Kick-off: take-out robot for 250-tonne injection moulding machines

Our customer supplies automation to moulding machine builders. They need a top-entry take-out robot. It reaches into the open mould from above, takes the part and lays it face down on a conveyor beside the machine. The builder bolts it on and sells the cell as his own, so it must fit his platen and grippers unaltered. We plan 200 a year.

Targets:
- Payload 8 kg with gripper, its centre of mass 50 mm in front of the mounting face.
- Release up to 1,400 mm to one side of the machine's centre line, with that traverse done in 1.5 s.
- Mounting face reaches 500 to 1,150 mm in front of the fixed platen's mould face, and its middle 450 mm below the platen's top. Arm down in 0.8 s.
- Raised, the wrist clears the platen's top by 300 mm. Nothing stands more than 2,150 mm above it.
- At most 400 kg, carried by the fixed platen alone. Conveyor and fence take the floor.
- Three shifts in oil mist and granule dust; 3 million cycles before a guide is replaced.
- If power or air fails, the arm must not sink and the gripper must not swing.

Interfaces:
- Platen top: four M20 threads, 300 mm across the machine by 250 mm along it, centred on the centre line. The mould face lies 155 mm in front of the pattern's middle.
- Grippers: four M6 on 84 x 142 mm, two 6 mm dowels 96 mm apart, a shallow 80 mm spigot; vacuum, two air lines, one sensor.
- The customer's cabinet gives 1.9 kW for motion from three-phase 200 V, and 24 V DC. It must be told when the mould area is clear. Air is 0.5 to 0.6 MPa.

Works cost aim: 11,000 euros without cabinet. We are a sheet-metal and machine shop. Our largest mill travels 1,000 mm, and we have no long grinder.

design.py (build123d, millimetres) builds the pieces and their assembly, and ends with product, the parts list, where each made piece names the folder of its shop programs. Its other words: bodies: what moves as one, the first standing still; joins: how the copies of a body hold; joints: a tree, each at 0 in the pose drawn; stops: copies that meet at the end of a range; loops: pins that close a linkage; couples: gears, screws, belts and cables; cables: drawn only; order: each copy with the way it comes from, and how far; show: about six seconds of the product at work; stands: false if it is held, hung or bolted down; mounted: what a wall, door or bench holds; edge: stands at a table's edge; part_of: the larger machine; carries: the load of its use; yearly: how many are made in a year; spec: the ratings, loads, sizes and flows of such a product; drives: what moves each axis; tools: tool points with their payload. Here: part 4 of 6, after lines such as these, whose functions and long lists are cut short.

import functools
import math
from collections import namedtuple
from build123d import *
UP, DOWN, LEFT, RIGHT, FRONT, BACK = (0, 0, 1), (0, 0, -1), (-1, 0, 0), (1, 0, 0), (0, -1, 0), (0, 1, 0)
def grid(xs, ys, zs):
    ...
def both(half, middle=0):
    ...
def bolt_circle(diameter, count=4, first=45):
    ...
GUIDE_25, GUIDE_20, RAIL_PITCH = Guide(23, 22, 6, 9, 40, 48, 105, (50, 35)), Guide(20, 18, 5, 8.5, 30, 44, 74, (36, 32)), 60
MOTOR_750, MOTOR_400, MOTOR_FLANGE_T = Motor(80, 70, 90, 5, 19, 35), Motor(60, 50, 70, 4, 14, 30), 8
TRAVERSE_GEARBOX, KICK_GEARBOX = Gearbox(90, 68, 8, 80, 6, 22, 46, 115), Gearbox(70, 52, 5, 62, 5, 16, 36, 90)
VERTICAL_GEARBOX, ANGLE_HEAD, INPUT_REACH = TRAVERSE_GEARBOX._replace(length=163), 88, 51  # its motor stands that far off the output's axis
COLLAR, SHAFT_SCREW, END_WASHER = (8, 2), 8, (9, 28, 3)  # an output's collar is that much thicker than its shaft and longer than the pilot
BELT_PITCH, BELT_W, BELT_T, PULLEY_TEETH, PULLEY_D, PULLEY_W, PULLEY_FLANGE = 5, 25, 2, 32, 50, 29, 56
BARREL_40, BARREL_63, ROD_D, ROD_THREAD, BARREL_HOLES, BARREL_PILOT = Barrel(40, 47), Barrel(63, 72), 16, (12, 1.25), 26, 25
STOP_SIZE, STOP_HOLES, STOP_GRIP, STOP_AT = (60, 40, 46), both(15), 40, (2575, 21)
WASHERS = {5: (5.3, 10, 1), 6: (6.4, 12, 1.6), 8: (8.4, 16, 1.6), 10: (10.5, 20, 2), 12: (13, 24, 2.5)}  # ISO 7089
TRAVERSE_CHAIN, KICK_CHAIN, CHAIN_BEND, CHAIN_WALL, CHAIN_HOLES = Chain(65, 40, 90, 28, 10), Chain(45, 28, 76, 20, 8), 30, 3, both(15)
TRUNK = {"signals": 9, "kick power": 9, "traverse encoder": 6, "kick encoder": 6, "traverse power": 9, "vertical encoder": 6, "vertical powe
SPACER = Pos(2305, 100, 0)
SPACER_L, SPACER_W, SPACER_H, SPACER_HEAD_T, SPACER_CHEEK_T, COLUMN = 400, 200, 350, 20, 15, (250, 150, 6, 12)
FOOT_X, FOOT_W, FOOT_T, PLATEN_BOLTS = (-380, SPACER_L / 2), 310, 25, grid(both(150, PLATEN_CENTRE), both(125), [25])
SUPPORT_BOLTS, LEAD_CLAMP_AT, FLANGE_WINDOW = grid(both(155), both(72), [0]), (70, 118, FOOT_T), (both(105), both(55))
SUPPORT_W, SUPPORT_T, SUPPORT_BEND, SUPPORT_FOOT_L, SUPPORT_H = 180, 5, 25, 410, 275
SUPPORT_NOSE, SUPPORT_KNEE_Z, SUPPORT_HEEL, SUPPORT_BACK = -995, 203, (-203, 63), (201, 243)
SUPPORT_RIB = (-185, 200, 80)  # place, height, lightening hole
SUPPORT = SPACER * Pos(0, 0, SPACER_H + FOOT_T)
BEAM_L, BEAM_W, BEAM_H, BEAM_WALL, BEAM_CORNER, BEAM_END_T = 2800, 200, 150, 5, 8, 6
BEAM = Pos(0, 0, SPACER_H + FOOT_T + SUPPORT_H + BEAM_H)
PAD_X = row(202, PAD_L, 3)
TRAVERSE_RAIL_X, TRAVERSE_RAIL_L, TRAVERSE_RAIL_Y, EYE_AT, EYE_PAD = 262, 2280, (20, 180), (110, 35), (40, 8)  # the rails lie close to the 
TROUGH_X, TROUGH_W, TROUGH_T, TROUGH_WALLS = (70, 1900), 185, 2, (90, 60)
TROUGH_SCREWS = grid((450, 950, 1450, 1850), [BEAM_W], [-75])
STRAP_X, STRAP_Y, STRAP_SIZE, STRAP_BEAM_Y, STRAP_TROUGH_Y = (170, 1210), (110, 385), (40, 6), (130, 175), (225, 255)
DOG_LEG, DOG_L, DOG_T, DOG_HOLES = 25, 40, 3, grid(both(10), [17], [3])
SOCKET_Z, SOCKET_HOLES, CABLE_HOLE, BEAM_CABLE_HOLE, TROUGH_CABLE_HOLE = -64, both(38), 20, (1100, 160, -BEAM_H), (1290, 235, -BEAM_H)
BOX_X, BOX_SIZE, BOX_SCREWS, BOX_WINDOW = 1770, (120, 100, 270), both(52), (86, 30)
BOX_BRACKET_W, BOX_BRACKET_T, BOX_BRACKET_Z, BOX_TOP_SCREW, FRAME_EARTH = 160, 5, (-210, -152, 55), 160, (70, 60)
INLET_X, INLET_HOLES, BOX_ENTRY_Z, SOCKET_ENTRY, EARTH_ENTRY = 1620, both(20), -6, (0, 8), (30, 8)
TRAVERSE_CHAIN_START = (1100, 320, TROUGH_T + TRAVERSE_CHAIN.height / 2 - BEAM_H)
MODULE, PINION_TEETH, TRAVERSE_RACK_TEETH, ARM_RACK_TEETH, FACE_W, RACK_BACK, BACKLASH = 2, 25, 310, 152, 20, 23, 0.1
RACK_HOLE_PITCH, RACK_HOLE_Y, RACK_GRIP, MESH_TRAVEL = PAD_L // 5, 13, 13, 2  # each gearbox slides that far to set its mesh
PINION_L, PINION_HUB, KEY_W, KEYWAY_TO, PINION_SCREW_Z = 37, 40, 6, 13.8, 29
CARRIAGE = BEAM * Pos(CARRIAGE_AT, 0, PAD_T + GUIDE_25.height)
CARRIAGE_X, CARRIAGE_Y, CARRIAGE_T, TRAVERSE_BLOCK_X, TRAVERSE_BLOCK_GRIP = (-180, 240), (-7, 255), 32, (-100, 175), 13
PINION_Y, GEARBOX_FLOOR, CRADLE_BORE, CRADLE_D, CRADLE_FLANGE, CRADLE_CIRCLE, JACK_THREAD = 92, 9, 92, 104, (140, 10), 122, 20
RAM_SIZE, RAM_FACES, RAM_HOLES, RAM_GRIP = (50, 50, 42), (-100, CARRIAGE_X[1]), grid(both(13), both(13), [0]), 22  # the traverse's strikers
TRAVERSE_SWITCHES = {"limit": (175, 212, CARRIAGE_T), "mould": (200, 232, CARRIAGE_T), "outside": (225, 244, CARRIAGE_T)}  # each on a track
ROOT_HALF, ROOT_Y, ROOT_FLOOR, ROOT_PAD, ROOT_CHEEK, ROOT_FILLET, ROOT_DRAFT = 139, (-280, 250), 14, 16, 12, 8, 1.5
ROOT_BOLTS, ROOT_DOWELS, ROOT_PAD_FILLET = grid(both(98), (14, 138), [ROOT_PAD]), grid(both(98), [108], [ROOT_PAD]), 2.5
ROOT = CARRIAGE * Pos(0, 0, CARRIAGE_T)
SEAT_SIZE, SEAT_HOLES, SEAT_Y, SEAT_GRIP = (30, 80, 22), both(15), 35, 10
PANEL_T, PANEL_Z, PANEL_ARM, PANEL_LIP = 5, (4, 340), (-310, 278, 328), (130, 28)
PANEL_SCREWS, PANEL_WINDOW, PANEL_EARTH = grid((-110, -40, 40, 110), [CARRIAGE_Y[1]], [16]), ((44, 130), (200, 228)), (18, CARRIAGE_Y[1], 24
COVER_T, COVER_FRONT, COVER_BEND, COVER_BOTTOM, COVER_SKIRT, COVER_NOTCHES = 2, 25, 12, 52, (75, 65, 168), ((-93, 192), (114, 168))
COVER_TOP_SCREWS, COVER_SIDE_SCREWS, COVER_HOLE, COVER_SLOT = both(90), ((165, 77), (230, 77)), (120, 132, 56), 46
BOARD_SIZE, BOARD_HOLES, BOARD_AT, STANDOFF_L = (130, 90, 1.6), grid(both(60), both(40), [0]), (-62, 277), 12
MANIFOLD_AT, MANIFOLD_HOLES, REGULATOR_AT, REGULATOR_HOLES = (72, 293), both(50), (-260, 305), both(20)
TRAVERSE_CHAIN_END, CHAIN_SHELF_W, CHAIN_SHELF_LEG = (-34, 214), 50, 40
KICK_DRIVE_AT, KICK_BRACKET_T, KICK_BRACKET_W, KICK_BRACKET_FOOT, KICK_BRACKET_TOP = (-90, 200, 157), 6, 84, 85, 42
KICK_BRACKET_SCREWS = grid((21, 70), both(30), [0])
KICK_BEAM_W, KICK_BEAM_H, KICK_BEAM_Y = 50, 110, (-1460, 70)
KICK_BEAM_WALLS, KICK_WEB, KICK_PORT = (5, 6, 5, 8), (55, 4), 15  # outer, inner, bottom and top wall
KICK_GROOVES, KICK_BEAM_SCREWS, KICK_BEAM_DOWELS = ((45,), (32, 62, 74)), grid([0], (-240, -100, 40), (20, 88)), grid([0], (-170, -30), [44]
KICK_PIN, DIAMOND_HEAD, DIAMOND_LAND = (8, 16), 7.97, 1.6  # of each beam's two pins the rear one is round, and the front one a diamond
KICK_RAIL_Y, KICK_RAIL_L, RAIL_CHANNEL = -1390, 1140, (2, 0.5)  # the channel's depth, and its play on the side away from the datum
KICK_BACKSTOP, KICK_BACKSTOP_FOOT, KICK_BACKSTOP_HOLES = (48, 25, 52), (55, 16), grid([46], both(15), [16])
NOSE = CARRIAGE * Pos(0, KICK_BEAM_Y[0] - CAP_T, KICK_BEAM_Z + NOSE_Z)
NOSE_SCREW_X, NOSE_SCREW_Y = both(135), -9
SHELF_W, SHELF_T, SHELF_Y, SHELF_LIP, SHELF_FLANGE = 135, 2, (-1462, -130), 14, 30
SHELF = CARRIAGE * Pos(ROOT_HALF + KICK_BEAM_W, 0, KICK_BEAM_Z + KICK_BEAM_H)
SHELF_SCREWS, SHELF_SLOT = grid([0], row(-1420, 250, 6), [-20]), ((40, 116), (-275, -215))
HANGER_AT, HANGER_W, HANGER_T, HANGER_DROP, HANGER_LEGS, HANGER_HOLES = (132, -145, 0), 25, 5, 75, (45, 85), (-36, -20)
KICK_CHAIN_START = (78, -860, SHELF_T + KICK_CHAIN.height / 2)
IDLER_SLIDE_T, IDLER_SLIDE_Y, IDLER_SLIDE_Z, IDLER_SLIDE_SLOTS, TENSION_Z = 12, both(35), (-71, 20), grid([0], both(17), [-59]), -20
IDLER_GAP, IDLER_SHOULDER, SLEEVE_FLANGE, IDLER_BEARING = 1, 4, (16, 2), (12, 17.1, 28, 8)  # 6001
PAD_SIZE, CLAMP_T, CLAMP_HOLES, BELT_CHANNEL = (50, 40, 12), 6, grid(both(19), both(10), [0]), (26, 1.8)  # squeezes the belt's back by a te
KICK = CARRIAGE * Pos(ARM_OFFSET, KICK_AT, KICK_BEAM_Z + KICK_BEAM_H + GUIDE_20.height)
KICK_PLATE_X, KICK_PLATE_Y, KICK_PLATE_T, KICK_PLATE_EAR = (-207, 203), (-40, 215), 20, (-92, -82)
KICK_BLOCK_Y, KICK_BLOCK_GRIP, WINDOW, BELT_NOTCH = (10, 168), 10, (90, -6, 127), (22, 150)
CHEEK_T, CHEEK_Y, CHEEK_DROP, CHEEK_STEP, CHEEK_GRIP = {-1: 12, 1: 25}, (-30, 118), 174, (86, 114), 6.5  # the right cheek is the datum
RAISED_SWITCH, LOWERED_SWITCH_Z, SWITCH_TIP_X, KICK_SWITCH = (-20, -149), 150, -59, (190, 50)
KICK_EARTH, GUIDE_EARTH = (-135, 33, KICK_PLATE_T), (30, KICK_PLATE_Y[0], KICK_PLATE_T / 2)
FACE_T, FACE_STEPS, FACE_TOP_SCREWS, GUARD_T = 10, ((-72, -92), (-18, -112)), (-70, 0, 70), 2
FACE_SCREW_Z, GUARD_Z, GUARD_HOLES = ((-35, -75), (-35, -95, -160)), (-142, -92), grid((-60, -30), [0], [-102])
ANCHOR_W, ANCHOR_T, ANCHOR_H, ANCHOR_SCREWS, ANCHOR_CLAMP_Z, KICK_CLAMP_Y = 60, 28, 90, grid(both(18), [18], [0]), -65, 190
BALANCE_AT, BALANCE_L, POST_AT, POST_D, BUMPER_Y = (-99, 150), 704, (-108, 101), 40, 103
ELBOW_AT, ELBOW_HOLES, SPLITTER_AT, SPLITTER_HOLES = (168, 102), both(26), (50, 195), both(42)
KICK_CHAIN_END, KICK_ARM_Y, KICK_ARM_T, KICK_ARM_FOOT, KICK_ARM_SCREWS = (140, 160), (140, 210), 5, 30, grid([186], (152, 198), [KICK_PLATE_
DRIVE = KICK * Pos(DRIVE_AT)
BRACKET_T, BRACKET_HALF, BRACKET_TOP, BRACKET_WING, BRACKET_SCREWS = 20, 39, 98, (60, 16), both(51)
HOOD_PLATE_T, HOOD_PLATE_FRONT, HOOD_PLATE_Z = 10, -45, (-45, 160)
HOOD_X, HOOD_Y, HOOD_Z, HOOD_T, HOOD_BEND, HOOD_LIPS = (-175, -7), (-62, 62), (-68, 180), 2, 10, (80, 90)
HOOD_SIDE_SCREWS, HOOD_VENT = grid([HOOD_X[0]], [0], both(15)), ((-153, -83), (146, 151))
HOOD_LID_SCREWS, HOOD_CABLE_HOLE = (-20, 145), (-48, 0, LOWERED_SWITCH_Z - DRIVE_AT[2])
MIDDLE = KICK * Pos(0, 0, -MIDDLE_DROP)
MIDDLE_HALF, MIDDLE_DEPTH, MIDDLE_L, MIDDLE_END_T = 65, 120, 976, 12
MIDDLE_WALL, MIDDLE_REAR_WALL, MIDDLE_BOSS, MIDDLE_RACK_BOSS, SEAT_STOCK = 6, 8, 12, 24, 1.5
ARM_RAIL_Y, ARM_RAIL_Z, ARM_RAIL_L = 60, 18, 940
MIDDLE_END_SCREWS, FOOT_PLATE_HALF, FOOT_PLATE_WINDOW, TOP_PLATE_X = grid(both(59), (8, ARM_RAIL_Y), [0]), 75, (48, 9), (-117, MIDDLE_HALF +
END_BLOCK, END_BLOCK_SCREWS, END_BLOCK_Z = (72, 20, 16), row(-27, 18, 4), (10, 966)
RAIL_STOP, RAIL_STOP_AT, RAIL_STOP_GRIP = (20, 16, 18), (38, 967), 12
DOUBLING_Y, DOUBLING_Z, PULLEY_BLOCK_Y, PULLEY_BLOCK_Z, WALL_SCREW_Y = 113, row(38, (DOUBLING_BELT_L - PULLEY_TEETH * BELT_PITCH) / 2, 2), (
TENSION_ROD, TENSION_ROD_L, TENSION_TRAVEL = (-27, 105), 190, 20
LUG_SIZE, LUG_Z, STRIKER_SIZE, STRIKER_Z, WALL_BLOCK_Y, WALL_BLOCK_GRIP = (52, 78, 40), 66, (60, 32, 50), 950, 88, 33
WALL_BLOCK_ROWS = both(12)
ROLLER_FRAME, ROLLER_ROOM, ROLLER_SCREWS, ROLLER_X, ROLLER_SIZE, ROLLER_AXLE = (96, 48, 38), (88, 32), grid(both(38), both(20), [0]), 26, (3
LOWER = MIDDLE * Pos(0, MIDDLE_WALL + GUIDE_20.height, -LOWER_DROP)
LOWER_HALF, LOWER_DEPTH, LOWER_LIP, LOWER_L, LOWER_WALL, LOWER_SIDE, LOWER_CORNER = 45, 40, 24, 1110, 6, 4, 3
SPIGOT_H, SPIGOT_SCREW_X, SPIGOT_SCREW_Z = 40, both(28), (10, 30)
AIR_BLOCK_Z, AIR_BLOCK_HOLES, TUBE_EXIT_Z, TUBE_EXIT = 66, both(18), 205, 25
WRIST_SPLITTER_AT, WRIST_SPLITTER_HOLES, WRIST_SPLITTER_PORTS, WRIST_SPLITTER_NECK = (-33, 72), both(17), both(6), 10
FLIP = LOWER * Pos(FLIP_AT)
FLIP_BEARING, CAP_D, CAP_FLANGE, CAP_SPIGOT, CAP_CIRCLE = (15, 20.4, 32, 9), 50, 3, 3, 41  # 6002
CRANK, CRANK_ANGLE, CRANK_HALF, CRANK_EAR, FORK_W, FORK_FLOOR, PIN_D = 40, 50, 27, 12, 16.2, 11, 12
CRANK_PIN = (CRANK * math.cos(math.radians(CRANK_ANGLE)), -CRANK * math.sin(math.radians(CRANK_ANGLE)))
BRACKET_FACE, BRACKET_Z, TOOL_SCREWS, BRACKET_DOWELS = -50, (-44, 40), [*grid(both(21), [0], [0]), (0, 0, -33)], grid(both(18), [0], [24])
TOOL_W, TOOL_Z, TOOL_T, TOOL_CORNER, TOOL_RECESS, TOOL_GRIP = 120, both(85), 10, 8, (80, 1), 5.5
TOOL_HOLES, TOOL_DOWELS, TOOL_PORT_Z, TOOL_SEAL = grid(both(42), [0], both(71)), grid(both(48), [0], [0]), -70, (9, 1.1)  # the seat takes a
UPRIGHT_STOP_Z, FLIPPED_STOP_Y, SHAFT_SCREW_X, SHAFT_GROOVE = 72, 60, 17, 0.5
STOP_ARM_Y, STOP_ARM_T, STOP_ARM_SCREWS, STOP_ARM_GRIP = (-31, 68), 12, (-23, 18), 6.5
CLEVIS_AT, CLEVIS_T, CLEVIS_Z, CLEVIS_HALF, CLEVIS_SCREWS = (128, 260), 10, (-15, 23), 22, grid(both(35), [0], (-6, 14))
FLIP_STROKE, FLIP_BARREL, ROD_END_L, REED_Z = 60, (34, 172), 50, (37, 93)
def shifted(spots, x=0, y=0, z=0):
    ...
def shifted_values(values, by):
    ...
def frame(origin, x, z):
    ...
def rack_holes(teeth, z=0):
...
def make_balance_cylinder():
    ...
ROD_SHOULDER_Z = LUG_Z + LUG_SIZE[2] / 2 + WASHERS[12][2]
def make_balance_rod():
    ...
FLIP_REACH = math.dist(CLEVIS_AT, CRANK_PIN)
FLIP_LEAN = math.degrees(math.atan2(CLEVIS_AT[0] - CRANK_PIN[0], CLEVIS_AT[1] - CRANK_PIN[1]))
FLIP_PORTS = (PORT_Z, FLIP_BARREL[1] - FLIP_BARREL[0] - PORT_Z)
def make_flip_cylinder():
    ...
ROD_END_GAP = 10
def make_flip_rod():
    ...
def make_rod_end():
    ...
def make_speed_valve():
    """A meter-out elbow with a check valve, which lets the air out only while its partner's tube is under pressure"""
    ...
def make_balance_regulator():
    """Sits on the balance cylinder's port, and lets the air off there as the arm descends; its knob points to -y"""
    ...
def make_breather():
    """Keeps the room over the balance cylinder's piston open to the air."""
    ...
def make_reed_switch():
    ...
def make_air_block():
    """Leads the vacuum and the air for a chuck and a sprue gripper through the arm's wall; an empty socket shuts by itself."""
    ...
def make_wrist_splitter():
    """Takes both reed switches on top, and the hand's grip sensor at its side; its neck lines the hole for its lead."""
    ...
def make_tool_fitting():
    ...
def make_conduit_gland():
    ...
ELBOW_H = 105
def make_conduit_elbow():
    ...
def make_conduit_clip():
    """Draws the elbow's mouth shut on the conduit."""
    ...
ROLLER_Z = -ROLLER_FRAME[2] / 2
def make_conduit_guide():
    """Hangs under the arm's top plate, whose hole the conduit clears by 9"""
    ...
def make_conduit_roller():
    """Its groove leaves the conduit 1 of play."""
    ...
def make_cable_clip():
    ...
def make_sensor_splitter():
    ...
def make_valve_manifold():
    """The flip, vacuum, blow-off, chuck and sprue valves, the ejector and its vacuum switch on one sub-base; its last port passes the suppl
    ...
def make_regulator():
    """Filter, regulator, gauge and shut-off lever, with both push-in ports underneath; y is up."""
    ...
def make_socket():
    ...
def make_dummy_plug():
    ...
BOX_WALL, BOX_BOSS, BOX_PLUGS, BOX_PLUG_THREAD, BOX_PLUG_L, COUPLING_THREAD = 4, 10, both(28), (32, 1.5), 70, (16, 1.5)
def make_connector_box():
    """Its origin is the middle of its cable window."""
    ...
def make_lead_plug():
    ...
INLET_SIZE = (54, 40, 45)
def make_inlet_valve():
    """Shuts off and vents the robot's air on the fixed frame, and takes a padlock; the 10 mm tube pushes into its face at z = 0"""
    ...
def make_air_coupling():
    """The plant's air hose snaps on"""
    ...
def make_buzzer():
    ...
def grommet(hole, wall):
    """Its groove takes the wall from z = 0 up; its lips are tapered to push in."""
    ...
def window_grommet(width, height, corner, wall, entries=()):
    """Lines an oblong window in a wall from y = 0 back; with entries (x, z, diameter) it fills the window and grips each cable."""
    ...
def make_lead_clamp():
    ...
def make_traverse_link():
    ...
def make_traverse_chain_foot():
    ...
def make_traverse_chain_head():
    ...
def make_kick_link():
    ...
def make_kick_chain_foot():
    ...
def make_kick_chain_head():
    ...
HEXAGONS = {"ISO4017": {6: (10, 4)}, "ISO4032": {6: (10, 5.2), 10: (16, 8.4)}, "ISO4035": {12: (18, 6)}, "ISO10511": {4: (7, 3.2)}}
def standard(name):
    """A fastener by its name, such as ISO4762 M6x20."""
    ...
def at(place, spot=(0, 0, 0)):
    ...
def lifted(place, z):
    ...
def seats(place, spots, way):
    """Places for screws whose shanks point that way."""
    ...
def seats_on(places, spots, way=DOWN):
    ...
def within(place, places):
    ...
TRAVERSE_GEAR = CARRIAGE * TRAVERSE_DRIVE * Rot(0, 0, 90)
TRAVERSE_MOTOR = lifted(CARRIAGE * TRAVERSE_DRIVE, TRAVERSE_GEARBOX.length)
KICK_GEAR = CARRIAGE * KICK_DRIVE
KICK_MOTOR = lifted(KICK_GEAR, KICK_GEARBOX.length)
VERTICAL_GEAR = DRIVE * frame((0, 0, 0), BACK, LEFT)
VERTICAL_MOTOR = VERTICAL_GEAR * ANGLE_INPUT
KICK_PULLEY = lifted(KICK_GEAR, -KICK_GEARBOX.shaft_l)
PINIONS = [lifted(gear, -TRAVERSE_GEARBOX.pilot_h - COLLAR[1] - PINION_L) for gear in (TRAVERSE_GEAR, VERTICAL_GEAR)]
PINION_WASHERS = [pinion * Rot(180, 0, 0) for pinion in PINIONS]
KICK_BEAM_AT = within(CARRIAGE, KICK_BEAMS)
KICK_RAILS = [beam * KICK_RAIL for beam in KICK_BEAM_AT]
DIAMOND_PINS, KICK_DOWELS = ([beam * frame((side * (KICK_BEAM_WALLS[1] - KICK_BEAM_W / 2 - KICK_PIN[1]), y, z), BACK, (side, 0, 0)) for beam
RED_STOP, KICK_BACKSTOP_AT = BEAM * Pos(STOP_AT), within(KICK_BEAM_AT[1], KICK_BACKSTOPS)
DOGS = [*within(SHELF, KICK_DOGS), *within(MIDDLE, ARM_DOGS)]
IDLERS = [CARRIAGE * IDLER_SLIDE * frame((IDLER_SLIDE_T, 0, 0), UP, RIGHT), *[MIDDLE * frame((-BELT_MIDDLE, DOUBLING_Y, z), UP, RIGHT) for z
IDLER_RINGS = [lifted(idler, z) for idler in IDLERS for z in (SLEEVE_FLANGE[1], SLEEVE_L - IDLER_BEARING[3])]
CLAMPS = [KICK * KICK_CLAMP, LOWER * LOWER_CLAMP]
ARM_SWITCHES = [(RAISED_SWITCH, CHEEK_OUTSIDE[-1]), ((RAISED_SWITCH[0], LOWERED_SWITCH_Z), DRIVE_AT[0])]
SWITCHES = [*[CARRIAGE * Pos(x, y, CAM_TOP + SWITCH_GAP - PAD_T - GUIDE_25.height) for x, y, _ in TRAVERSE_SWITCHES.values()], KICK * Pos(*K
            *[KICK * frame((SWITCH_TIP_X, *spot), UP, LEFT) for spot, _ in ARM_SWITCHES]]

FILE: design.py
WRIST_SIDES = [FLIP * frame((0, 0, 0), BACK, way) for way in (LEFT, RIGHT)]
FLIP_AXIS = FLIP * CLEVIS * Rot(-FLIP_LEAN, 0, 0)
FLIP_BARREL_AT = lifted(FLIP_AXIS, -FLIP_BARREL[1])
ROD_END = lifted(FLIP_AXIS, -FLIP_REACH)
BALANCE_ROD = MIDDLE * Pos(*BALANCE_AT, ROD_SHOULDER_Z)
BALANCE_PORT = BALANCE * frame((0, BARREL_40.outside / 2, PORT_Z), RIGHT, BACK)
SPEED_VALVES = [FLIP_BARREL_AT * frame((BARREL_63.outside / 2, 0, z), UP, RIGHT) for z in FLIP_PORTS]
REED_SWITCHES = [lifted(FLIP_BARREL_AT, z) * Rot(0, 0, 90) for z in REED_Z]
TOOL = FLIP * Pos(0, BRACKET_FACE, 0)
TOOL_FITTING = TOOL * frame((0, -TOOL_T / 2, TOOL_Z[0]), RIGHT, DOWN)
SOCKET = BEAM * frame((0, BEAM_W / 2, SOCKET_Z), BACK, LEFT)
BOX = BEAM * Pos(BOX_X, TROUGH_REAR + BOX_BRACKET_T, BOX_Z)
BOX_LINING, WINDOW_X = BOX_BRACKET_T + TROUGH_T, sum(PANEL_WINDOW[0]) / 2
BOX_BOTTOM = -TROUGH_WALLS[1] / 2
BOX_ENTRIES = [*[(-TRUNK_LANE[name], BOX_ENTRY_Z, size) for name, size in TRUNK.items() if name != "air"], (*SOCKET_ENTRY, 6), (*EARTH_ENTRY, 3)]
INLET = BEAM * frame((INLET_X, TROUGH_REAR, BOX_Z), RIGHT, BACK)
LEAD_PLUGS = seats(BOX, grid(BOX_PLUGS, [BOX_SIZE[1] / 2], [BOX_BOTTOM]), UP)
THIN_GROMMETS = [BEAM * Pos(TROUGH_CABLE_HOLE), DRIVE * Pos(0, HOOD_Y[1], 0) * frame(HOOD_CABLE_HOLE, UP, BACK)]
COVER_GROMMETS = [CARRIAGE * frame((side * ROOT_HALF, *COVER_HOLE[:2]), UP, (side, 0, 0)) for side in (-1, 1)]
GLAND = LOWER * Pos(0, LOWER_MIDDLE, LOWER_L)
CONDUIT_GUIDE = MIDDLE * Pos(0, CONDUIT_Y, MIDDLE_L)
ROLLERS = [CONDUIT_GUIDE * frame((x, -ROLLER_SIZE[1] / 2, ROLLER_Z), RIGHT, BACK) for x in both(ROLLER_X)]

# ---- Cable chains: each starts at its foot, runs along its own +x, and bends up and back to its head on the carriage
Run = namedtuple("Run", "name chain foot head fixed moving")
NECK_LINKS, FREE_LINKS = 3, 4
TRAVERSE_RUN = Run("traverse", TRAVERSE_CHAIN, BEAM * Pos(TRAVERSE_CHAIN_START) * Rot(0, 0, 180), at(CARRIAGE, (TRAVERSE_CHAIN_END[0], TRAVERSE_CHAIN_START[1], TRAVERSE_CHAIN_END[1])), "frame", "carriage")
KICK_RUN = Run("kick", KICK_CHAIN, SHELF * Pos(KICK_CHAIN_START) * Rot(0, 0, -90), at(KICK, (KICK_CHAIN_X, *KICK_CHAIN_END)), "carriage", "kick carriage")
RUNS = (TRAVERSE_RUN, KICK_RUN)


def chain_pins(chain, bends):
    """Each pin as (x, z, heading of the link that starts there), and the last pin."""
    pins, x, z, heading = [], 0, 0, 0
    for bend in bends:
        heading += bend
        pins.append((x, z, heading))
        x, z = x + chain.pitch * math.cos(math.radians(heading)), z + chain.pitch * math.sin(math.radians(heading))
    return pins, (x, z)


def chain_bends(run, travel=0):
    """The bend at each pin with the carriage at that travel: straight, then the full bend from a to b, straight again, and a gentle neck."""
    chain, head = run.chain, (run.foot.inverse() * Pos(run.head)).position

    def bends(a, b):
        return [CHAIN_BEND * max(0, min(k + 1, b) - max(k, a)) + chain.neck * (k >= chain.links - NECK_LINKS) for k in range(chain.links)]

    def miss(a, b):
        x, z = chain_pins(chain, bends(a, b))[1]
        return x - head.X + travel, z - head.Z

    a = (chain.links + (head.X - travel) / chain.pitch - 5) / 2
    b, step = a + 5.5, 1e-6
    for _ in range(30):
        (u, v), (ua, va), (ub, vb) = miss(a, b), miss(a + step, b), miss(a, b + step)
        turn = ((ua - u) * (vb - v) - (ub - u) * (va - v)) / step
        a, b = a - (u * (vb - v) - v * (ub - u)) / turn, b - (v * (ua - u) - u * (va - v)) / turn
    return bends(a, b)


def chain_links(run):
    return [run.foot * Pos(x, 0, z) * Rot(0, -heading, 0) for x, z, heading in chain_pins(run.chain, chain_bends(run))[0]]


def chain_head(run):
    return Pos(run.head) * Location((0, 0, 0), run.foot.orientation) * Rot(0, 180, 0)


# ---- Fasteners: what each set holds, the body that carries it, its standard and its seats
# Every screw that has no lock nut goes in with medium threadlocker, except the earth screws.
RAIL_25_GRIP, RAIL_20_GRIP = (guide.rail_h - guide.sink for guide in (GUIDE_25, GUIDE_20))
CAP, BUTTON = "ISO4762 M{}x{}".format, "ISO7380 M{}x{}".format
HEX_HEAD_H = HEXAGONS["ISO4017"][6][1]


def chain_screws(place, chain, way):
    return seats(place, grid([way * chain.height], CHAIN_HOLES, [way * (chain.height / 2 - 4)]), (0, 0, way))


def motor_screws(place, motor):
    return seats(place, flat(bolt_circle(motor.circle), MOTOR_FLANGE_T), DOWN)


def gearbox_screws(place, gearbox, grip):
    return seats(place, flat(bolt_circle(gearbox.circle), -grip), UP)


def lower_rear_screws(heights):
    return seats(LOWER, grid(SPIGOT_SCREW_X, [LOWER_DEPTH], heights), FRONT)


def behind(places, grip):
    """The seats of the nuts or washers on the far side of that grip."""
    return [lifted(place, -grip) * Rot(180, 0, 0) for place in places]


def bolted(role, body, length, places, grip):
    """Button screws with lock nuts, through sheet that is too thin for a thread."""
    return {role: (body, BUTTON(4, length), places), f"{role} nuts": (body, "ISO10511 M4", behind(places, grip))}


def on_washers(role, body, size, length, places):
    return {f"{role} washers": (body, f"ISO7089 M{size}", places), role: (body, CAP(size, length), [lifted(place, WASHERS[size][2]) for place in places])}


def on_key(place, shaft, z, length):
    return seats(place, [(key_size(shaft)[1] + length, 0, z)], LEFT)


def wall_screws(grip, heights):
    return seats(MIDDLE, grid([-MIDDLE_HALF - grip], WALL_SCREW_Y, heights), RIGHT)


FASTENERS = {
    "support": ("frame", CAP(16, 40), seats(SPACER, flat(SUPPORT_BOLTS, SPACER_H - SPACER_HEAD_T), UP)),
    "lead clamp": ("frame", CAP(8, 55), seats(SPACER, shifted([LEAD_CLAMP_AT], z=44), DOWN)),
    "traverse rails": ("frame", CAP(6, 25), seats_on(within(BEAM, TRAVERSE_RAILS), rail_spots(TRAVERSE_RAIL_L, RAIL_25_GRIP))),
    "traverse rack": ("frame", CAP(6, 25), seats(BEAM * TRAVERSE_RACK, rack_holes(TRAVERSE_RACK_TEETH, RACK_GRIP), DOWN)),
    "red stop": ("frame", CAP(6, 45), seats(RED_STOP, grid(STOP_HOLES, [0], [STOP_GRIP]), DOWN)),
    "limit cams": ("frame", BUTTON(4, 8), seats_on(within(BEAM, LIMIT_CAMS), LIMIT_CAM_HOLES)),
    "zone cams": ("frame", BUTTON(4, 8), seats(BEAM, shifted(ZONE_CAM_SCREWS, y=DOG_T), FRONT)),
    "inlet valve": ("frame", BUTTON(5, 10), seats(INLET, grid(INLET_HOLES, [0], [-TROUGH_T]), UP)),
    "straps": ("frame", CAP(5, 12), seats(BEAM, grid(STRAP_X, STRAP_BEAM_Y, [-BEAM_H - STRAP_SIZE[1]]), UP)),
    "trough floor": ("frame", BUTTON(5, 8), seats(BEAM, grid(STRAP_X, STRAP_TROUGH_Y, [TROUGH_T - BEAM_H]), DOWN)),
    "trough wall": ("frame", BUTTON(5, 8), seats(BEAM, shifted(TROUGH_SCREWS, y=TROUGH_T), FRONT)),
    "connector box": ("frame", BUTTON(5, 16), seats(BOX, grid(BOX_SCREWS, [-BOX_LINING], [0]), BACK)),
    "box top": ("frame", BUTTON(5, 12), seats(BOX, grid(BOX_SCREWS, [-BOX_BRACKET_T], [BOX_TOP_SCREW]), BACK)),
    **on_washers("frame earth", "frame", 5, 8, seats(BOX, upright([FRAME_EARTH], -BOX_BRACKET_T), BACK)),
    "socket": ("frame", CAP(5, 12), seats(SOCKET, grid(SOCKET_HOLES, [0], [6]), DOWN)),
    **bolted("traverse chain foot", "frame", 12, chain_screws(TRAVERSE_RUN.foot, TRAVERSE_CHAIN, -1), 4 + TROUGH_T),
    "traverse gearbox": ("carriage", CAP(6, 20), gearbox_screws(TRAVERSE_GEAR, TRAVERSE_GEARBOX, GEARBOX_FLOOR)),
    "traverse pinion": ("traverse pinion", "ISO4026 M5x6", on_key(PINIONS[0], TRAVERSE_GEARBOX.shaft, PINION_SCREW_Z, 6)),
    **{f"{name} pinion end": (f"{name} pinion", BUTTON(SHAFT_SCREW, 20), [lifted(washer, END_WASHER[2])]) for name, washer in zip(("traverse", "vertical"), PINION_WASHERS)},
    **on_washers("cradle", "carriage", 6, 25, seats(CARRIAGE, shifted(CRADLE_SCREWS, z=CRADLE_FLANGE[1]), DOWN)),
    "jack": ("carriage", "ISO4026 M8x25", seats(CARRIAGE, shifted([JACK_TIP], y=-25), BACK)),
    "traverse strikers": ("carriage", CAP(8, 40), seats_on(within(CARRIAGE, TRAVERSE_STRIKERS), flat(RAM_HOLES, RAM_GRIP))),
    "traverse blocks": ("carriage", CAP(6, 20), seats_on(within(CARRIAGE, TRAVERSE_BLOCKS), shifted(block_holes(GUIDE_25), z=TRAVERSE_BLOCK_GRIP))),
    "traverse switches": ("carriage", "ISO4035 M12x1", seats(CARRIAGE, TRAVERSE_SWITCHES.values(), DOWN)),
    "root dowels": ("carriage", "ISO2338 10x30", seats(ROOT, flat(ROOT_DOWELS, -16), DOWN)),
    **on_washers("root", "carriage", 10, 40, seats(ROOT, ROOT_BOLTS, DOWN)),
    "beam seats": ("carriage", CAP(6, 20), seats_on(within(CARRIAGE, SEATS), grid([0], SEAT_HOLES, [SEAT_GRIP]))),
    "traverse motor": ("carriage", CAP(5, 16), motor_screws(TRAVERSE_MOTOR, MOTOR_750)),
    "kick bracket": ("carriage", CAP(8, 20), seats(CARRIAGE * KICK_BRACKET, flat(KICK_BRACKET_SCREWS, KICK_BRACKET_T), DOWN)),
    "kick gearbox": ("carriage", "ISO10642 M5x16", gearbox_screws(KICK_GEAR, KICK_GEARBOX, KICK_BRACKET_T)),
    "kick pulley": ("kick pulley", "ISO4026 M4x5", on_key(KICK_PULLEY, KICK_GEARBOX.shaft, PULLEY_W / 2, 5)),
    "kick motor": ("carriage", CAP(4, 16), motor_screws(KICK_MOTOR, MOTOR_400)),
    **{f"{name} dowel": ("carriage", "ISO2338 {}x{}".format(*KICK_PIN), [place]) for name, place in zip(("left", "right"), KICK_DOWELS)},
    **{f"{name} beam": ("carriage", CAP(8, 20), seats(beam, shifted(KICK_BEAM_SCREWS, side * (KICK_BEAM_WALLS[1] - KICK_BEAM_W / 2)), (-side, 0, 0))) for name, beam, side in zip(("left", "right"), KICK_BEAM_AT, (-1, 1))},
    "kick rails": ("carriage", CAP(5, 20), seats_on(KICK_RAILS, rail_spots(KICK_RAIL_L, RAIL_20_GRIP))),
    "kick backstops": ("carriage", CAP(8, 25), seats_on(KICK_BACKSTOP_AT, KICK_BACKSTOP_HOLES)),
    "kick idler washer": ("carriage", "ISO7089 M8", [lifted(IDLERS[0], SLEEVE_L)]),
    "kick idler": ("carriage", BUTTON(8, 35), [lifted(IDLERS[0], SLEEVE_L + 1.6)]),
    **on_washers("idler slide", "carriage", 6, 20, seats(CARRIAGE * IDLER_SLIDE, shifted(IDLER_SLIDE_SLOTS, IDLER_SLIDE_T), LEFT)),
    "tie plate": ("carriage", CAP(8, 35), seats(NOSE, TIE_SCREWS, BACK)),
    "kick tension": ("carriage", CAP(6, 45), seats(NOSE, [TENSION_SCREW], BACK)),
    **{f"nose {name}": ("carriage", BUTTON(4, 10), seats(NOSE, grid(NOSE_SCREW_X, [NOSE_SCREW_Y], [side * NOSE_SEAT]), (0, 0, -side))) for name, side in (("below", -1), ("above", 1))},
    "shelf": ("carriage", BUTTON(4, 8), seats(SHELF, shifted(SHELF_SCREWS, SHELF_T), LEFT)),
    "hanger": ("carriage", BUTTON(4, 8), seats(SHELF, HANGER_SCREWS, DOWN)),
    **bolted("kick dogs", "carriage", 12, seats_on(DOGS[:2], DOG_HOLES), DOG_T + SHELF_T),
    **bolted("kick chain foot", "carriage", 12, chain_screws(KICK_RUN.foot, KICK_CHAIN, -1), 4 + SHELF_T),
    **on_washers("panel earth", "carriage", 5, 8, seats(CARRIAGE, [PANEL_EARTH], BACK)),
    "standoffs": ("carriage", f"STANDOFF M3x{STANDOFF_L}", seats(CARRIAGE * BOARD, flat(BOARD_HOLES, -STANDOFF_L), DOWN)),
    "board": ("carriage", BUTTON(3, 8), seats(CARRIAGE * BOARD, flat(BOARD_HOLES, BOARD_SIZE[2]), DOWN)),
    "manifold": ("carriage", CAP(4, 25), seats(CARRIAGE * MANIFOLD, grid(MANIFOLD_HOLES, [0], [20]), DOWN)),
    "regulator": ("carriage", BUTTON(5, 12), seats(CARRIAGE * REGULATOR, grid(REGULATOR_HOLES, [0], [-PANEL_T]), UP)),
    "chain shelf": ("carriage", BUTTON(5, 10), seats(CARRIAGE * CHAIN_SHELF, shifted(CHAIN_SHELF_SCREWS, y=PANEL_T), FRONT)),
    "panel": ("carriage", CAP(6, 16), seats(CARRIAGE, shifted(PANEL_SCREWS, y=PANEL_T), FRONT)),
    "traverse chain head": ("carriage", BUTTON(4, 8), chain_screws(chain_head(TRAVERSE_RUN), TRAVERSE_CHAIN, 1)),
    "cover top": ("carriage", BUTTON(4, 8), seats(CARRIAGE, grid(COVER_TOP_SCREWS, [COVER_TOP_Y], [COVER_TOP]), DOWN)),
    **{f"cover {name}": ("carriage", BUTTON(4, 10), seats(CARRIAGE, across(COVER_SIDE_SCREWS, side * (ROOT_HALF + COVER_T)), (-side, 0, 0))) for name, side in (("left", -1), ("right", 1))},
    "kick blocks": ("kick carriage", CAP(5, 16), seats_on(within(KICK, KICK_BLOCKS), shifted(block_holes(GUIDE_20), z=KICK_BLOCK_GRIP))),
    **{f"{name} cheek top": ("kick carriage", kind, seats(KICK, flat(CHEEK_SCREWS[side], KICK_BLOCK_GRIP), DOWN)) for name, side, kind in (("left", -1, CAP(6, 25)), ("right", 1, CAP(8, 30)))},
    "cheek dowels": ("kick carriage", "ISO2338 8x24", seats(KICK, flat(CHEEK_DOWELS, -12), DOWN)),
    **{f"{name} cheek": ("kick carriage", CAP(5, 12), seats_on(within(KICK, ARM_BLOCKS[side]), shifted(block_holes(GUIDE_20), z=CHEEK_GRIP))) for name, side in (("left", -1), ("right", 1))},
    "anchor": ("kick carriage", CAP(6, 20), seats(KICK * ANCHOR, flat(ANCHOR_SCREWS, KICK_BLOCK_GRIP), DOWN)),
    "anchor clamp": ("kick carriage", CAP(5, 35), seats(KICK * ANCHOR * ANCHOR_CLAMP, flat(CLAMP_HOLES, -ANCHOR_T), UP)),
    "kick clamp": ("kick carriage", CAP(5, 35), seats(CLAMPS[0], flat(CLAMP_HOLES, PAD_SIZE[2] + CLAMP_T), DOWN)),
    **on_washers("drive bracket", "kick carriage", 8, 35, seats(DRIVE, shifted(BRACKET_FEET, z=BRACKET_WING[1]), DOWN)),
    "vertical gearbox": ("kick carriage", CAP(6, 30), gearbox_screws(VERTICAL_GEAR, VERTICAL_GEARBOX, BRACKET_T)),
    "vertical pinion": ("vertical pinion", "ISO4026 M5x6", on_key(PINIONS[1], VERTICAL_GEARBOX.shaft, PINION_SCREW_Z, 6)),
    "hood plate": ("kick carriage", "ISO10642 M5x20", seats(VERTICAL_GEAR, flat(bolt_circle(VERTICAL_GEARBOX.circle), VERTICAL_GEARBOX.length + HOOD_PLATE_T), DOWN)),
    "vertical motor": ("kick carriage", CAP(5, 16), motor_screws(VERTICAL_MOTOR, MOTOR_750)),
    "kick earth": ("kick carriage", BUTTON(5, 8), seats(KICK, [KICK_EARTH], DOWN)),
    "guide earth": ("kick carriage", BUTTON(4, 8), seats(KICK, [GUIDE_EARTH], BACK)),
    **on_washers("hood side", "kick carriage", 6, 12, seats(DRIVE, HOOD_SIDE_SCREWS, RIGHT)),
    "hood lid": ("kick carriage", BUTTON(4, 8), seats(DRIVE, grid([HOOD_PLATE_X], [HOOD_Y[1] + HOOD_T], HOOD_LID_SCREWS), FRONT)),
    "balance cylinder": ("kick carriage", CAP(6, 30), seats(KICK * BALANCE, flat(BALANCE_SCREWS, -KICK_PLATE_T), UP)),
    "post": ("kick carriage", "ROD M8x30", [lifted(KICK * POST, 15)]),
    "kick switch": ("kick carriage", "ISO4035 M12x1", [KICK * Pos(*KICK_SWITCH, KICK_PLATE_T)]),
    **{f"{name} switch": ("kick carriage", "ISO4035 M12x1", seats(KICK, across([spot], x), RIGHT)) for name, (spot, x) in zip(("raised", "lowered"), ARM_SWITCHES)},
    "face": ("kick carriage", BUTTON(6, 25), seats(KICK, shifted(FACE_SCREWS[-1] + FACE_SCREWS[1], y=-FACE_T), BACK)),
    "face top": ("kick carriage", CAP(5, 35), seats(KICK, flat(FACE_TOP, KICK_PLATE_T), DOWN)),
    "guard": ("kick carriage", BUTTON(4, 10), seats(KICK, shifted(GUARD_HOLES, y=FACE_Y - GUARD_T), BACK)),
    **{f"{name} clips": ("kick carriage", BUTTON(4, 10), seats_on(within(KICK, places), [(0, 0, 2)])) for name, places in (("plate", CLIPS[:1]), ("cheek", CLIPS[1:]))},
    "chain arm": ("kick carriage", CAP(5, 16), seats(KICK, shifted(KICK_ARM_SCREWS, z=KICK_ARM_T), DOWN)),
    "kick chain head": ("kick carriage", BUTTON(4, 8), chain_screws(chain_head(KICK_RUN), KICK_CHAIN, 1)),
    "elbow": ("kick carriage", CAP(5, 16), seats(KICK * ELBOW, grid([0], ELBOW_HOLES, [6]), DOWN)),
    "splitter": ("kick carriage", CAP(4, 25), seats(KICK * SPLITTER, grid(SPLITTER_HOLES, [0], [18]), DOWN)),
    **{f"{name} arm rail": ("middle stage", CAP(5, 20), seats(MIDDLE * place, rail_spots(ARM_RAIL_L, RAIL_20_GRIP), DOWN)) for name, place in zip(("left", "right"), ARM_RAILS)},
    "arm rack": ("middle stage", CAP(6, 25), seats(MIDDLE * ARM_RACK, rack_holes(ARM_RACK_TEETH, RACK_GRIP), DOWN)),
    "rail stop": ("middle stage", CAP(5, 20), [lifted(MIDDLE * RAIL_STOP_SEAT, RAIL_STOP_GRIP)]),
    "conduit guide": ("middle stage", CAP(4, 25), seats(CONDUIT_GUIDE, flat(ROLLER_SCREWS, MIDDLE_END_T), DOWN)),
    "inner rail": ("middle stage", CAP(5, 16), seats(MIDDLE * INNER_RAIL, rail_spots(ARM_RAIL_L, RAIL_20_GRIP), DOWN)),
    "rail ends": ("middle stage", CAP(4, 16), seats(MIDDLE, grid(END_BLOCK_SCREWS, [0], END_BLOCK_Z), BACK)),
    "arm dogs": ("middle stage", BUTTON(4, 8), seats_on(DOGS[2:], DOG_HOLES)),
    "doubling washers": ("middle stage", "ISO7089 M8", [lifted(idler, SLEEVE_L) for idler in IDLERS[1:]]),
    "doubling idlers": ("middle stage", BUTTON(8, 35), [lifted(idler, SLEEVE_L + 1.6) for idler in IDLERS[1:]]),
    **on_washers("pulley blocks", "middle stage", 6, 20, wall_screws(0, DOUBLING_Z)),

    "lug": ("middle stage", CAP(6, 40), wall_screws(WALL_BLOCK_GRIP, shifted_values(WALL_BLOCK_ROWS, LUG_Z))),
    "striker": ("middle stage", CAP(6, 40), wall_screws(WALL_BLOCK_GRIP, shifted_values(WALL_BLOCK_ROWS, STRIKER_Z))),
    "foot plate": ("middle stage", CAP(6, 25), seats(MIDDLE, flat(MIDDLE_END_SCREWS, -MIDDLE_END_T), UP)),
    "top plate": ("middle stage", CAP(6, 25), seats(MIDDLE, flat(MIDDLE_END_SCREWS, MIDDLE_L + MIDDLE_END_T), DOWN)),
    "tension rod": ("middle stage", f"ROD M10x{TENSION_ROD_L}", [MIDDLE * Pos(*TENSION_ROD, DOUBLING_Z[1] + PULLEY_BLOCK_Z[1] - 15 + TENSION_ROD_L)]),
    **{f"{name} nut": ("middle stage", "ISO4032 M10", [MIDDLE * Pos(*TENSION_ROD, MIDDLE_L + MIDDLE_END_T + k * 8.4)]) for k, name in enumerate(("tension", "lock"))},
    **{f"{name} rod washer": ("middle stage", "ISO7089 M12", behind([BALANCE_ROD], grip)) for name, grip in (("upper", 0), ("lower", WASHERS[12][2] + LUG_SIZE[2]))},
    "balance rod": ("middle stage", "ISO4035 M12x1.25", behind([BALANCE_ROD], 2 * WASHERS[12][2] + LUG_SIZE[2])),
    "lower blocks": ("lower stage", CAP(5, 12), seats_on(within(LOWER, LOWER_BLOCKS), shifted(block_holes(GUIDE_20), z=LOWER_WALL))),
    "lower clamp": ("lower stage", CAP(5, 25), seats(CLAMPS[1], flat(CLAMP_HOLES, PAD_SIZE[2] + CLAMP_T), DOWN)),
    "plug": ("lower stage", BUTTON(5, 16), lower_rear_screws([PLUG_SCREW_Z])),
    "spigot": ("lower stage", BUTTON(5, 16), lower_rear_screws(SPIGOT_SCREW_Z)),
    "clevis": ("lower stage", CAP(5, 16), seats(FLIP * CLEVIS, shifted(CLEVIS_SCREWS, y=CLEVIS_BASE + CLEVIS_T), FRONT)),
    "clevis pin": ("lower stage", f"ISO2338 {PIN_D}x40", seats(FLIP * CLEVIS, [(-20, 0, 0)], LEFT)),
    "clevis pin screw": ("lower stage", "ISO4026 M5x8", seats(FLIP * CLEVIS, [(CLEVIS_SET_X, PIN_D / 2 + 8, 0)], FRONT)),
    "air block": ("lower stage", CAP(3, 12), seats(LOWER * AIR_BLOCK, grid(AIR_BLOCK_HOLES, [0], [8]), DOWN)),
    "wrist splitter": ("lower stage", CAP(3, 12), seats(LOWER * WRIST_SPLITTER, grid(WRIST_SPLITTER_HOLES, [0], [8]), DOWN)),
    **{f"{name} cap": ("lower stage", BUTTON(4, 10), seats(place, flat(CAP_SCREWS, LOWER_HALF + CAP_FLANGE), DOWN)) for name, place in zip(("left", "right"), WRIST_SIDES)},
    "stop arms": ("lower stage", CAP(5, 16), seats_on(within(FLIP, STOP_ARMS), grid([0], STOP_ARM_SCREWS, [-STOP_ARM_GRIP]), UP)),
    "flipped stops": ("lower stage", "ISO4017 M6x30", seats(FLIP, flat(FLIPPED_STOPS, BRACKET_FACE + HEX_HEAD_H), UP)),
    "flipped stop nuts": ("lower stage", "ISO4032 M6", seats(FLIP, FLIPPED_STOPS, DOWN)),
    "upright stop": ("lower stage", "ISO4017 M6x20", seats(FLIP, upright([UPRIGHT_STOP], BRACKET_FACE + HEX_HEAD_H), BACK)),
    "upright stop nut": ("lower stage", "ISO4032 M6", seats(FLIP, [UPRIGHT_STOP], BACK)),
    "flip shaft": ("tool", "ISO4026 M6x16", seats(FLIP, [(SHAFT_SCREW_X, 0, SHAFT_GROOVE - FLIP_BEARING[0] / 2 - 16)], UP)),
    "crank pin": ("tool", f"ISO2338 {PIN_D}x50", seats(FLIP, [(-25, *CRANK_PIN)], LEFT)),
    "crank pin screw": ("tool", "ISO4026 M5x6", seats(FLIP, [(SHAFT_SCREW_X, CRANK_PIN[0] + PIN_D / 2 + 6, CRANK_PIN[1])], FRONT)),
    "tool dowels": ("tool", "ISO2338 6x16", seats(TOOL, shifted(BRACKET_DOWELS, y=10), BACK)),
    "tool plate": ("tool", BUTTON(6, 20), seats(TOOL, shifted(TOOL_SCREWS, y=-TOOL_GRIP), BACK)),
    "tool screws": ("tool", BUTTON(6, 8), seats(TOOL, shifted(TOOL_HOLES[::2], y=-TOOL_T), BACK)),
    "rod end": ("flip rod", "ISO4035 M12x1.25", [lifted(ROD_END, ROD_END_L)]),
}
KINDS = {"ISO4762": "Cap screw", "ISO7380": "Button screw", "ISO10642": "Countersunk screw", "ISO4017": "Stop screw", "ISO4026": "Set screw", "ISO4032": "Nut", "ISO4035": "Thin nut",
         "ISO10511": "Lock nut", "ISO7089": "Washer", "ISO2338": "Dowel", "ROD": "Threaded rod", "STANDOFF": "Standoff"}


def fitted(name):
    return [seat * standard(name) for _, kind, places in FASTENERS.values() if kind == name for seat in places]


def called(name):
    kind, sizes = name.split()
    return f"{KINDS[kind]} {sizes}"


def screws(*sets):
    """The copies' names of those sets of fasteners."""
    found, used = {}, {}
    for role, (_, kind, places) in FASTENERS.items():
        first = used.get(kind, 0)
        used[kind] = first + len(places)
        found[role] = [f"{called(kind)}-{first + k + 1}" for k in range(len(places))]
    return [name for role in sets for name in found[role]]


if __name__ == "__main__":
    assembly = Compound(children=[
        SPACER * make_spacer_foot(),  # Spacer foot-1
        lifted(SPACER, FOOT_T) * make_spacer_column(),  # Spacer column-1
        *[SPACER * frame((x, 0, FOOT_T), UP, RIGHT) * make_spacer_cheek() for x in both((SPACER_L - SPACER_CHEEK_T) / 2)],  # Spacer cheek
        lifted(SPACER, SPACER_H - SPACER_HEAD_T) * make_spacer_head(),  # Spacer head-1
        SPACER * Pos(LEAD_CLAMP_AT) * make_lead_clamp(),  # Lead clamp-1
        SUPPORT * make_support_foot(),  # Support foot-1
        *[SUPPORT * Pos(0, y, 0) * make_support_side() for y in both((SUPPORT_W - SUPPORT_T) / 2)],  # Support side
        SUPPORT * make_support_belly(),  # Support belly-1
        SUPPORT * Pos(SUPPORT_BACK[0], 0, 0) * Rot(0, BACK_LEAN, 0) * make_support_back(),  # Support back-1
        SUPPORT * Pos(SUPPORT_RIB[0], 0, SUPPORT_H) * make_support_rib(),  # Support rib-1
        BEAM * make_beam(),  # Beam-1
        BEAM * Pos(0, BEAM_W / 2, 0) * make_socket_plate(),  # Socket plate-1
        BEAM * Pos(BEAM_L - BEAM_END_T, BEAM_W / 2, 0) * make_beam_end(),  # Beam end-1
        *[BEAM * Pos(x, 0, 0) * make_front_pad() for x in PAD_X],  # Front pad
        *[BEAM * Pos(x, 0, 0) * make_rear_pad() for x in PAD_X],  # Rear pad
        BEAM * Pos(EYE_AT) * make_eye_pad(),  # Eye pad-1
        *[BEAM * place * make_backstop() for place in TRAVERSE_BACKSTOPS],  # Backstop
        *[BEAM * place * make_traverse_rail() for place in TRAVERSE_RAILS],  # Traverse rail
        *[CARRIAGE * place * make_block_25() for place in TRAVERSE_BLOCKS],  # Traverse block
        BEAM * TRAVERSE_RACK * make_traverse_rack(),  # Traverse rack-1
        RED_STOP * make_red_stop(),  # Red stop-1
        *[BEAM * place * make_black_stop() for place in TRAVERSE_BACKSTOPS],  # Black stop
        *[place * make_kick_backstop() for place in KICK_BACKSTOP_AT],  # Kick backstop
        *[place * KICK_BUFFER_SEAT * make_kick_stop() for place in KICK_BACKSTOP_AT],  # Kick stop
        BEAM * Pos(*EYE_AT, EYE_PAD[1]) * make_eye_bolt(),  # Eye bolt-1
        *[BEAM * place * make_limit_cam() for place in LIMIT_CAMS],  # Limit cam
        BEAM * MOULD_CAM * make_mould_cam(),  # Mould cam-1
        BEAM * OUTSIDE_CAM * make_outside_cam(),  # Outside cam-1
        *[place * make_dog() for place in DOGS[:3]],  # Dog
        DOGS[3] * make_lowered_dog(),  # Lowered dog-1
        *[BEAM * Pos(x, 0, -BEAM_H) * make_trough_strap() for x in STRAP_X],  # Trough strap
        BEAM * make_trough(),  # Trough-1
        BEAM * Pos(BOX_X, 0, 0) * make_box_bracket(),  # Box bracket-1
        BOX * make_connector_box(),  # Connector box-1
        LEAD_PLUGS[0] * make_lead_plug(),  # Power plug-1
        LEAD_PLUGS[1] * make_lead_plug(),  # Signal plug-1
        INLET * make_inlet_valve(),  # Inlet valve-1
        lifted(INLET, INLET_SIZE[2]) * make_air_coupling(),  # Air coupling-1
        BOX * Pos(0, BOX_SIZE[1] / 2, BOX_BOTTOM + BOX_SIZE[2]) * make_buzzer(),  # Buzzer-1
        SOCKET * make_socket(),  # Interlock socket-1
        SOCKET * Pos(0, 10, 60) * make_dummy_plug(),  # Dummy plug-1
        TRAVERSE_RUN.foot * make_traverse_chain_foot(),  # Traverse chain foot-1
        *[place * make_traverse_link() for place in chain_links(TRAVERSE_RUN)],  # Traverse link
        chain_head(TRAVERSE_RUN) * make_traverse_chain_head(),  # Traverse chain head-1
        CARRIAGE * make_carriage_plate(),  # Carriage plate-1
        *[CARRIAGE * place * make_traverse_striker() for place in TRAVERSE_STRIKERS],  # Traverse striker
        CARRIAGE * Pos(0, PINION_Y, 0) * make_gearbox_cradle(),  # Gearbox cradle-1
        TRAVERSE_GEAR * make_traverse_gearbox(),  # Traverse gearbox-1
        TRAVERSE_GEAR * make_traverse_sun(),  # Traverse sun-1
        TRAVERSE_GEAR * make_traverse_output(),  # Traverse output-1
        TRAVERSE_MOTOR * make_traverse_motor(),  # Traverse motor-1
        TRAVERSE_MOTOR * Rot(0, 0, 90) * make_traverse_rotor(),  # Traverse rotor-1
        *[place * make_pinion() for place in PINIONS],  # Pinion
        *[place * ring(*END_WASHER) for place in PINION_WASHERS],  # End washer
        *[place * make_proximity_switch() for place in SWITCHES],  # Proximity switch
        ROOT * make_kick_root(),  # Kick root-1
        *[CARRIAGE * place * make_beam_seat() for place in SEATS],  # Beam seat
        *[place * make_diamond_pin() for place in DIAMOND_PINS],  # Diamond pin
        CARRIAGE * KICK_BRACKET * make_kick_drive_bracket(),  # Kick drive bracket-1
        KICK_GEAR * make_kick_gearbox(),  # Kick gearbox-1
        KICK_GEAR * make_kick_sun(),  # Kick sun-1
        KICK_GEAR * make_kick_output(),  # Kick output-1
        KICK_MOTOR * make_kick_motor(),  # Kick motor-1
        KICK_MOTOR * make_kick_rotor(),  # Kick rotor-1
        KICK_PULLEY * make_kick_pulley(),  # Kick pulley-1
        CARRIAGE * frame((KICK_BELT_X, *KICK_DRIVE_AT[1:]), FRONT, RIGHT) * make_kick_belt(),  # Kick belt-1
        KICK_BEAM_AT[0] * make_left_kick_beam(),  # Left kick beam-1
        KICK_BEAM_AT[1] * make_right_kick_beam(),  # Right kick beam-1
        *[place * make_kick_rail() for place in KICK_RAILS],  # Kick rail
        *[KICK * place * make_block_20() for place in KICK_BLOCKS],  # Kick block
        *[place * Pos(0, KICK_BEAM_Y[0], 0) * make_beam_cap() for place in KICK_BEAM_AT],  # Beam cap
        NOSE * make_tie_plate(),  # Tie plate-1
        NOSE * make_nose(),  # Nose-1
        CARRIAGE * IDLER_SLIDE * make_idler_slide(),  # Idler slide-1
        *[place * make_idler_sleeve() for place in IDLERS],  # Idler sleeve
        *[lifted(place, IDLER_GAP) * make_idler() for place in IDLERS],  # Idler
        *[lifted(place, SLEEVE_FLANGE[1] + IDLER_BEARING[3]) * make_idler_spacer() for place in IDLERS],  # Idler spacer
        *[place * inner_ring(IDLER_BEARING) for place in IDLER_RINGS],  # Idler inner ring
        *[place * outer_ring(IDLER_BEARING) for place in IDLER_RINGS],  # Idler outer ring
        SHELF * make_shelf(),  # Shelf-1
        SHELF * Pos(HANGER_AT) * make_cable_hanger(),  # Cable hanger-1
        CARRIAGE * make_junction_panel(),  # Junction panel-1
        CARRIAGE * BOARD * make_io_board(),  # IO board-1
        CARRIAGE * MANIFOLD * make_valve_manifold(),  # Valve manifold-1
        CARRIAGE * REGULATOR * make_regulator(),  # Filter regulator-1
        CARRIAGE * CHAIN_SHELF * make_chain_shelf(),  # Chain shelf-1
        CARRIAGE * make_carriage_cover(),  # Carriage cover-1
        *[CARRIAGE * Pos(x, 0, 0) * make_cover_side() for x in both(ROOT_HALF + COVER_T / 2)],  # Cover side
        KICK_RUN.foot * make_kick_chain_foot(),  # Kick chain foot-1
        *[place * make_kick_link() for place in chain_links(KICK_RUN)],  # Kick link
        chain_head(KICK_RUN) * make_kick_chain_head(),  # Kick chain head-1
        KICK * make_kick_plate(),  # Kick plate-1
        KICK * make_left_cheek(),  # Left cheek-1
        KICK * make_right_cheek(),  # Right cheek-1
        KICK * make_carriage_face(),  # Carriage face-1
        KICK * Pos(0, FACE_Y, 0) * make_switch_guard(),  # Switch guard-1
        KICK * make_kick_chain_arm(),  # Kick chain arm-1
        KICK * ANCHOR * make_belt_anchor(),  # Belt anchor-1
        KICK * ANCHOR * ANCHOR_CLAMP * make_anchor_clamp(),  # Anchor clamp-1
        *[place * make_clamp_pad() for place in CLAMPS],  # Clamp pad
        *[lifted(place, PAD_SIZE[2]) * make_belt_clamp() for place in CLAMPS],  # Belt clamp
        KICK * POST * make_stop_post(),  # Stop post-1
        lifted(KICK * POST, POST_L) * make_arm_buffer(),  # Arm buffer-1
        KICK * frame(BUMPER_SEAT, RIGHT, DOWN) * make_bumper(),  # Bumper-1
        *[KICK * place * make_cable_clip() for place in CLIPS],  # Cable clip
        KICK * ELBOW * make_conduit_elbow(),  # Conduit elbow-1
        lifted(KICK * ELBOW, ELBOW_H - 13) * make_conduit_clip(),  # Conduit clip-1
        KICK * SPLITTER * make_sensor_splitter(),  # Sensor splitter-1
        DRIVE * make_drive_bracket(),  # Drive bracket-1
        VERTICAL_GEAR * make_vertical_gearbox(),  # Vertical gearbox-1
        VERTICAL_MOTOR * make_vertical_sun(),  # Vertical sun-1
        VERTICAL_GEAR * make_vertical_output(),  # Vertical output-1
        DRIVE * Pos(HOOD_PLATE_X, 0, 0) * make_hood_plate(),  # Hood plate-1
        VERTICAL_MOTOR * make_vertical_motor(),  # Vertical motor-1
        VERTICAL_MOTOR * make_vertical_rotor(),  # Vertical rotor-1
        DRIVE * make_hood_band(),  # Hood band-1
        DRIVE * Pos(0, HOOD_Y[0], 0) * make_hood_front(),  # Hood front-1
        DRIVE * Pos(0, HOOD_Y[1], 0) * make_hood_lid(),  # Hood lid-1
        KICK * BALANCE * Rot(0, 0, 90) * make_balance_cylinder(),  # Balance cylinder-1
        BALANCE_ROD * make_balance_rod(),  # Balance rod-1
        lifted(KICK * BALANCE, BALANCE_L) * make_breather(),  # Breather-1
        KICK * BALANCE_PORT * make_balance_regulator(),  # Balance regulator-1
        *[place * make_speed_valve() for place in SPEED_VALVES],  # Speed valve
        MIDDLE * make_middle_stage(),  # Middle stage-1
        MIDDLE * ARM_RACK * make_arm_rack(),  # Arm rack-1
        *[MIDDLE * place * make_arm_rail() for place in (*ARM_RAILS, INNER_RAIL)],  # Arm rail
        *[place * make_block_20() for place in within(KICK, ARM_BLOCKS[-1] + ARM_BLOCKS[1]) + within(LOWER, LOWER_BLOCKS)],  # Arm block
        *[MIDDLE * Pos(0, MIDDLE_WALL, z) * make_rail_end() for z in END_BLOCK_Z],  # Rail end
        MIDDLE * make_arm_foot_plate(),  # Arm foot plate-1
        MIDDLE * RAIL_STOP_SEAT * make_rail_stop(),  # Rail stop-1
        lifted(MIDDLE, MIDDLE_L) * make_arm_top_plate(),  # Arm top plate-1
        CONDUIT_GUIDE * make_conduit_guide(),  # Conduit guide-1
        *[place * make_conduit_roller() for place in ROLLERS],  # Conduit roller
        *[MIDDLE * Pos(PULLEY_BLOCK_X, DOUBLING_Y, z) * make_pulley_block() for z in DOUBLING_Z],  # Pulley block
        MIDDLE * frame((0, DOUBLING_Y, DOUBLING_Z[0]), UP, RIGHT) * make_doubling_belt(),  # Doubling belt-1
        MIDDLE * Pos(-MIDDLE_HALF, WALL_BLOCK_Y, LUG_Z) * make_rod_lug(),  # Rod lug-1
        MIDDLE * Pos(-MIDDLE_HALF, WALL_BLOCK_Y, STRIKER_Z) * make_striker(),  # Striker-1
        LOWER * make_lower_stage(),  # Lower stage-1
        LOWER * Pos(0, LOWER_MIDDLE, PLUG_SCREW_Z) * make_arm_plug(),  # Arm plug-1
        GLAND * make_conduit_gland(),  # Conduit gland-1
        LOWER * AIR_BLOCK * make_air_block(),  # Air block-1
        LOWER * WRIST_SPLITTER * make_wrist_splitter(),  # Wrist splitter-1
        FLIP * make_wrist_housing(),  # Wrist housing-1
        *[FLIP * place * make_stop_arm() for place in STOP_ARMS],  # Stop arm
        FLIP * make_flip_bracket(),  # Flip bracket-1
        WRIST_SIDES[1] * make_flip_shaft(),  # Flip shaft-1
        *[lifted(place, CRANK_HALF) * make_flip_ring() for place in WRIST_SIDES],  # Flip ring
        *[lifted(place, SHAFT_HALF - FLIP_BEARING[3]) * inner_ring(FLIP_BEARING) for place in WRIST_SIDES],  # Flip inner ring
        *[lifted(place, SHAFT_HALF - FLIP_BEARING[3]) * outer_ring(FLIP_BEARING) for place in WRIST_SIDES],  # Flip outer ring
        *[lifted(place, LOWER_HALF) * make_bearing_cap() for place in WRIST_SIDES],  # Bearing cap
        FLIP * CLEVIS * make_clevis(),  # Clevis-1
        FLIP_BARREL_AT * make_flip_cylinder(),  # Flip cylinder-1
        lifted(ROD_END, ROD_END_L + ROD_END_GAP) * make_flip_rod(),  # Flip rod-1
        ROD_END * make_rod_end(),  # Rod end-1

        *[place * make_reed_switch() for place in REED_SWITCHES],  # Reed switch
        *[place * grommet(CABLE_HOLE, TROUGH_T) for place in THIN_GROMMETS],  # Sheet grommet
        *[place * grommet(COVER_HOLE[2], COVER_T) for place in COVER_GROMMETS],  # Cover grommet
        BEAM * Pos(BEAM_CABLE_HOLE) * grommet(CABLE_HOLE, BEAM_WALL),  # Beam grommet-1
        BEAM * frame((0, BEAM_W / 2, SOCKET_Z), UP, RIGHT) * grommet(CABLE_HOLE, BEAM_END_T),  # Socket grommet-1
        LOWER * frame((0, LOWER_DEPTH, TUBE_EXIT_Z), UP, FRONT) * grommet(TUBE_EXIT, LOWER_WALL),  # Tube grommet-1
        BOX * Pos(0, -BOX_LINING, 0) * window_grommet(*BOX_WINDOW, 6, BOX_LINING + BOX_WALL, BOX_ENTRIES),  # Box grommet-1
        CARRIAGE * Pos(WINDOW_X, CARRIAGE_Y[1], sum(PANEL_WINDOW[1]) / 2) * window_grommet(*[b - a for a, b in PANEL_WINDOW], 8, PANEL_T),  # Panel grommet-1
        TOOL * make_tool_plate(),  # Tool plate-1
        TOOL_FITTING * make_tool_fitting(),  # Tool fitting-1
        *fitted("ISO4762 M3x12"),  # Cap screw M3x12
        *fitted("ISO4762 M4x16"),  # Cap screw M4x16
        *fitted("ISO4762 M4x25"),  # Cap screw M4x25
        *fitted("ISO4762 M5x8"),  # Cap screw M5x8
        *fitted("ISO4762 M5x12"),  # Cap screw M5x12
        *fitted("ISO4762 M5x16"),  # Cap screw M5x16
        *fitted("ISO4762 M5x20"),  # Cap screw M5x20
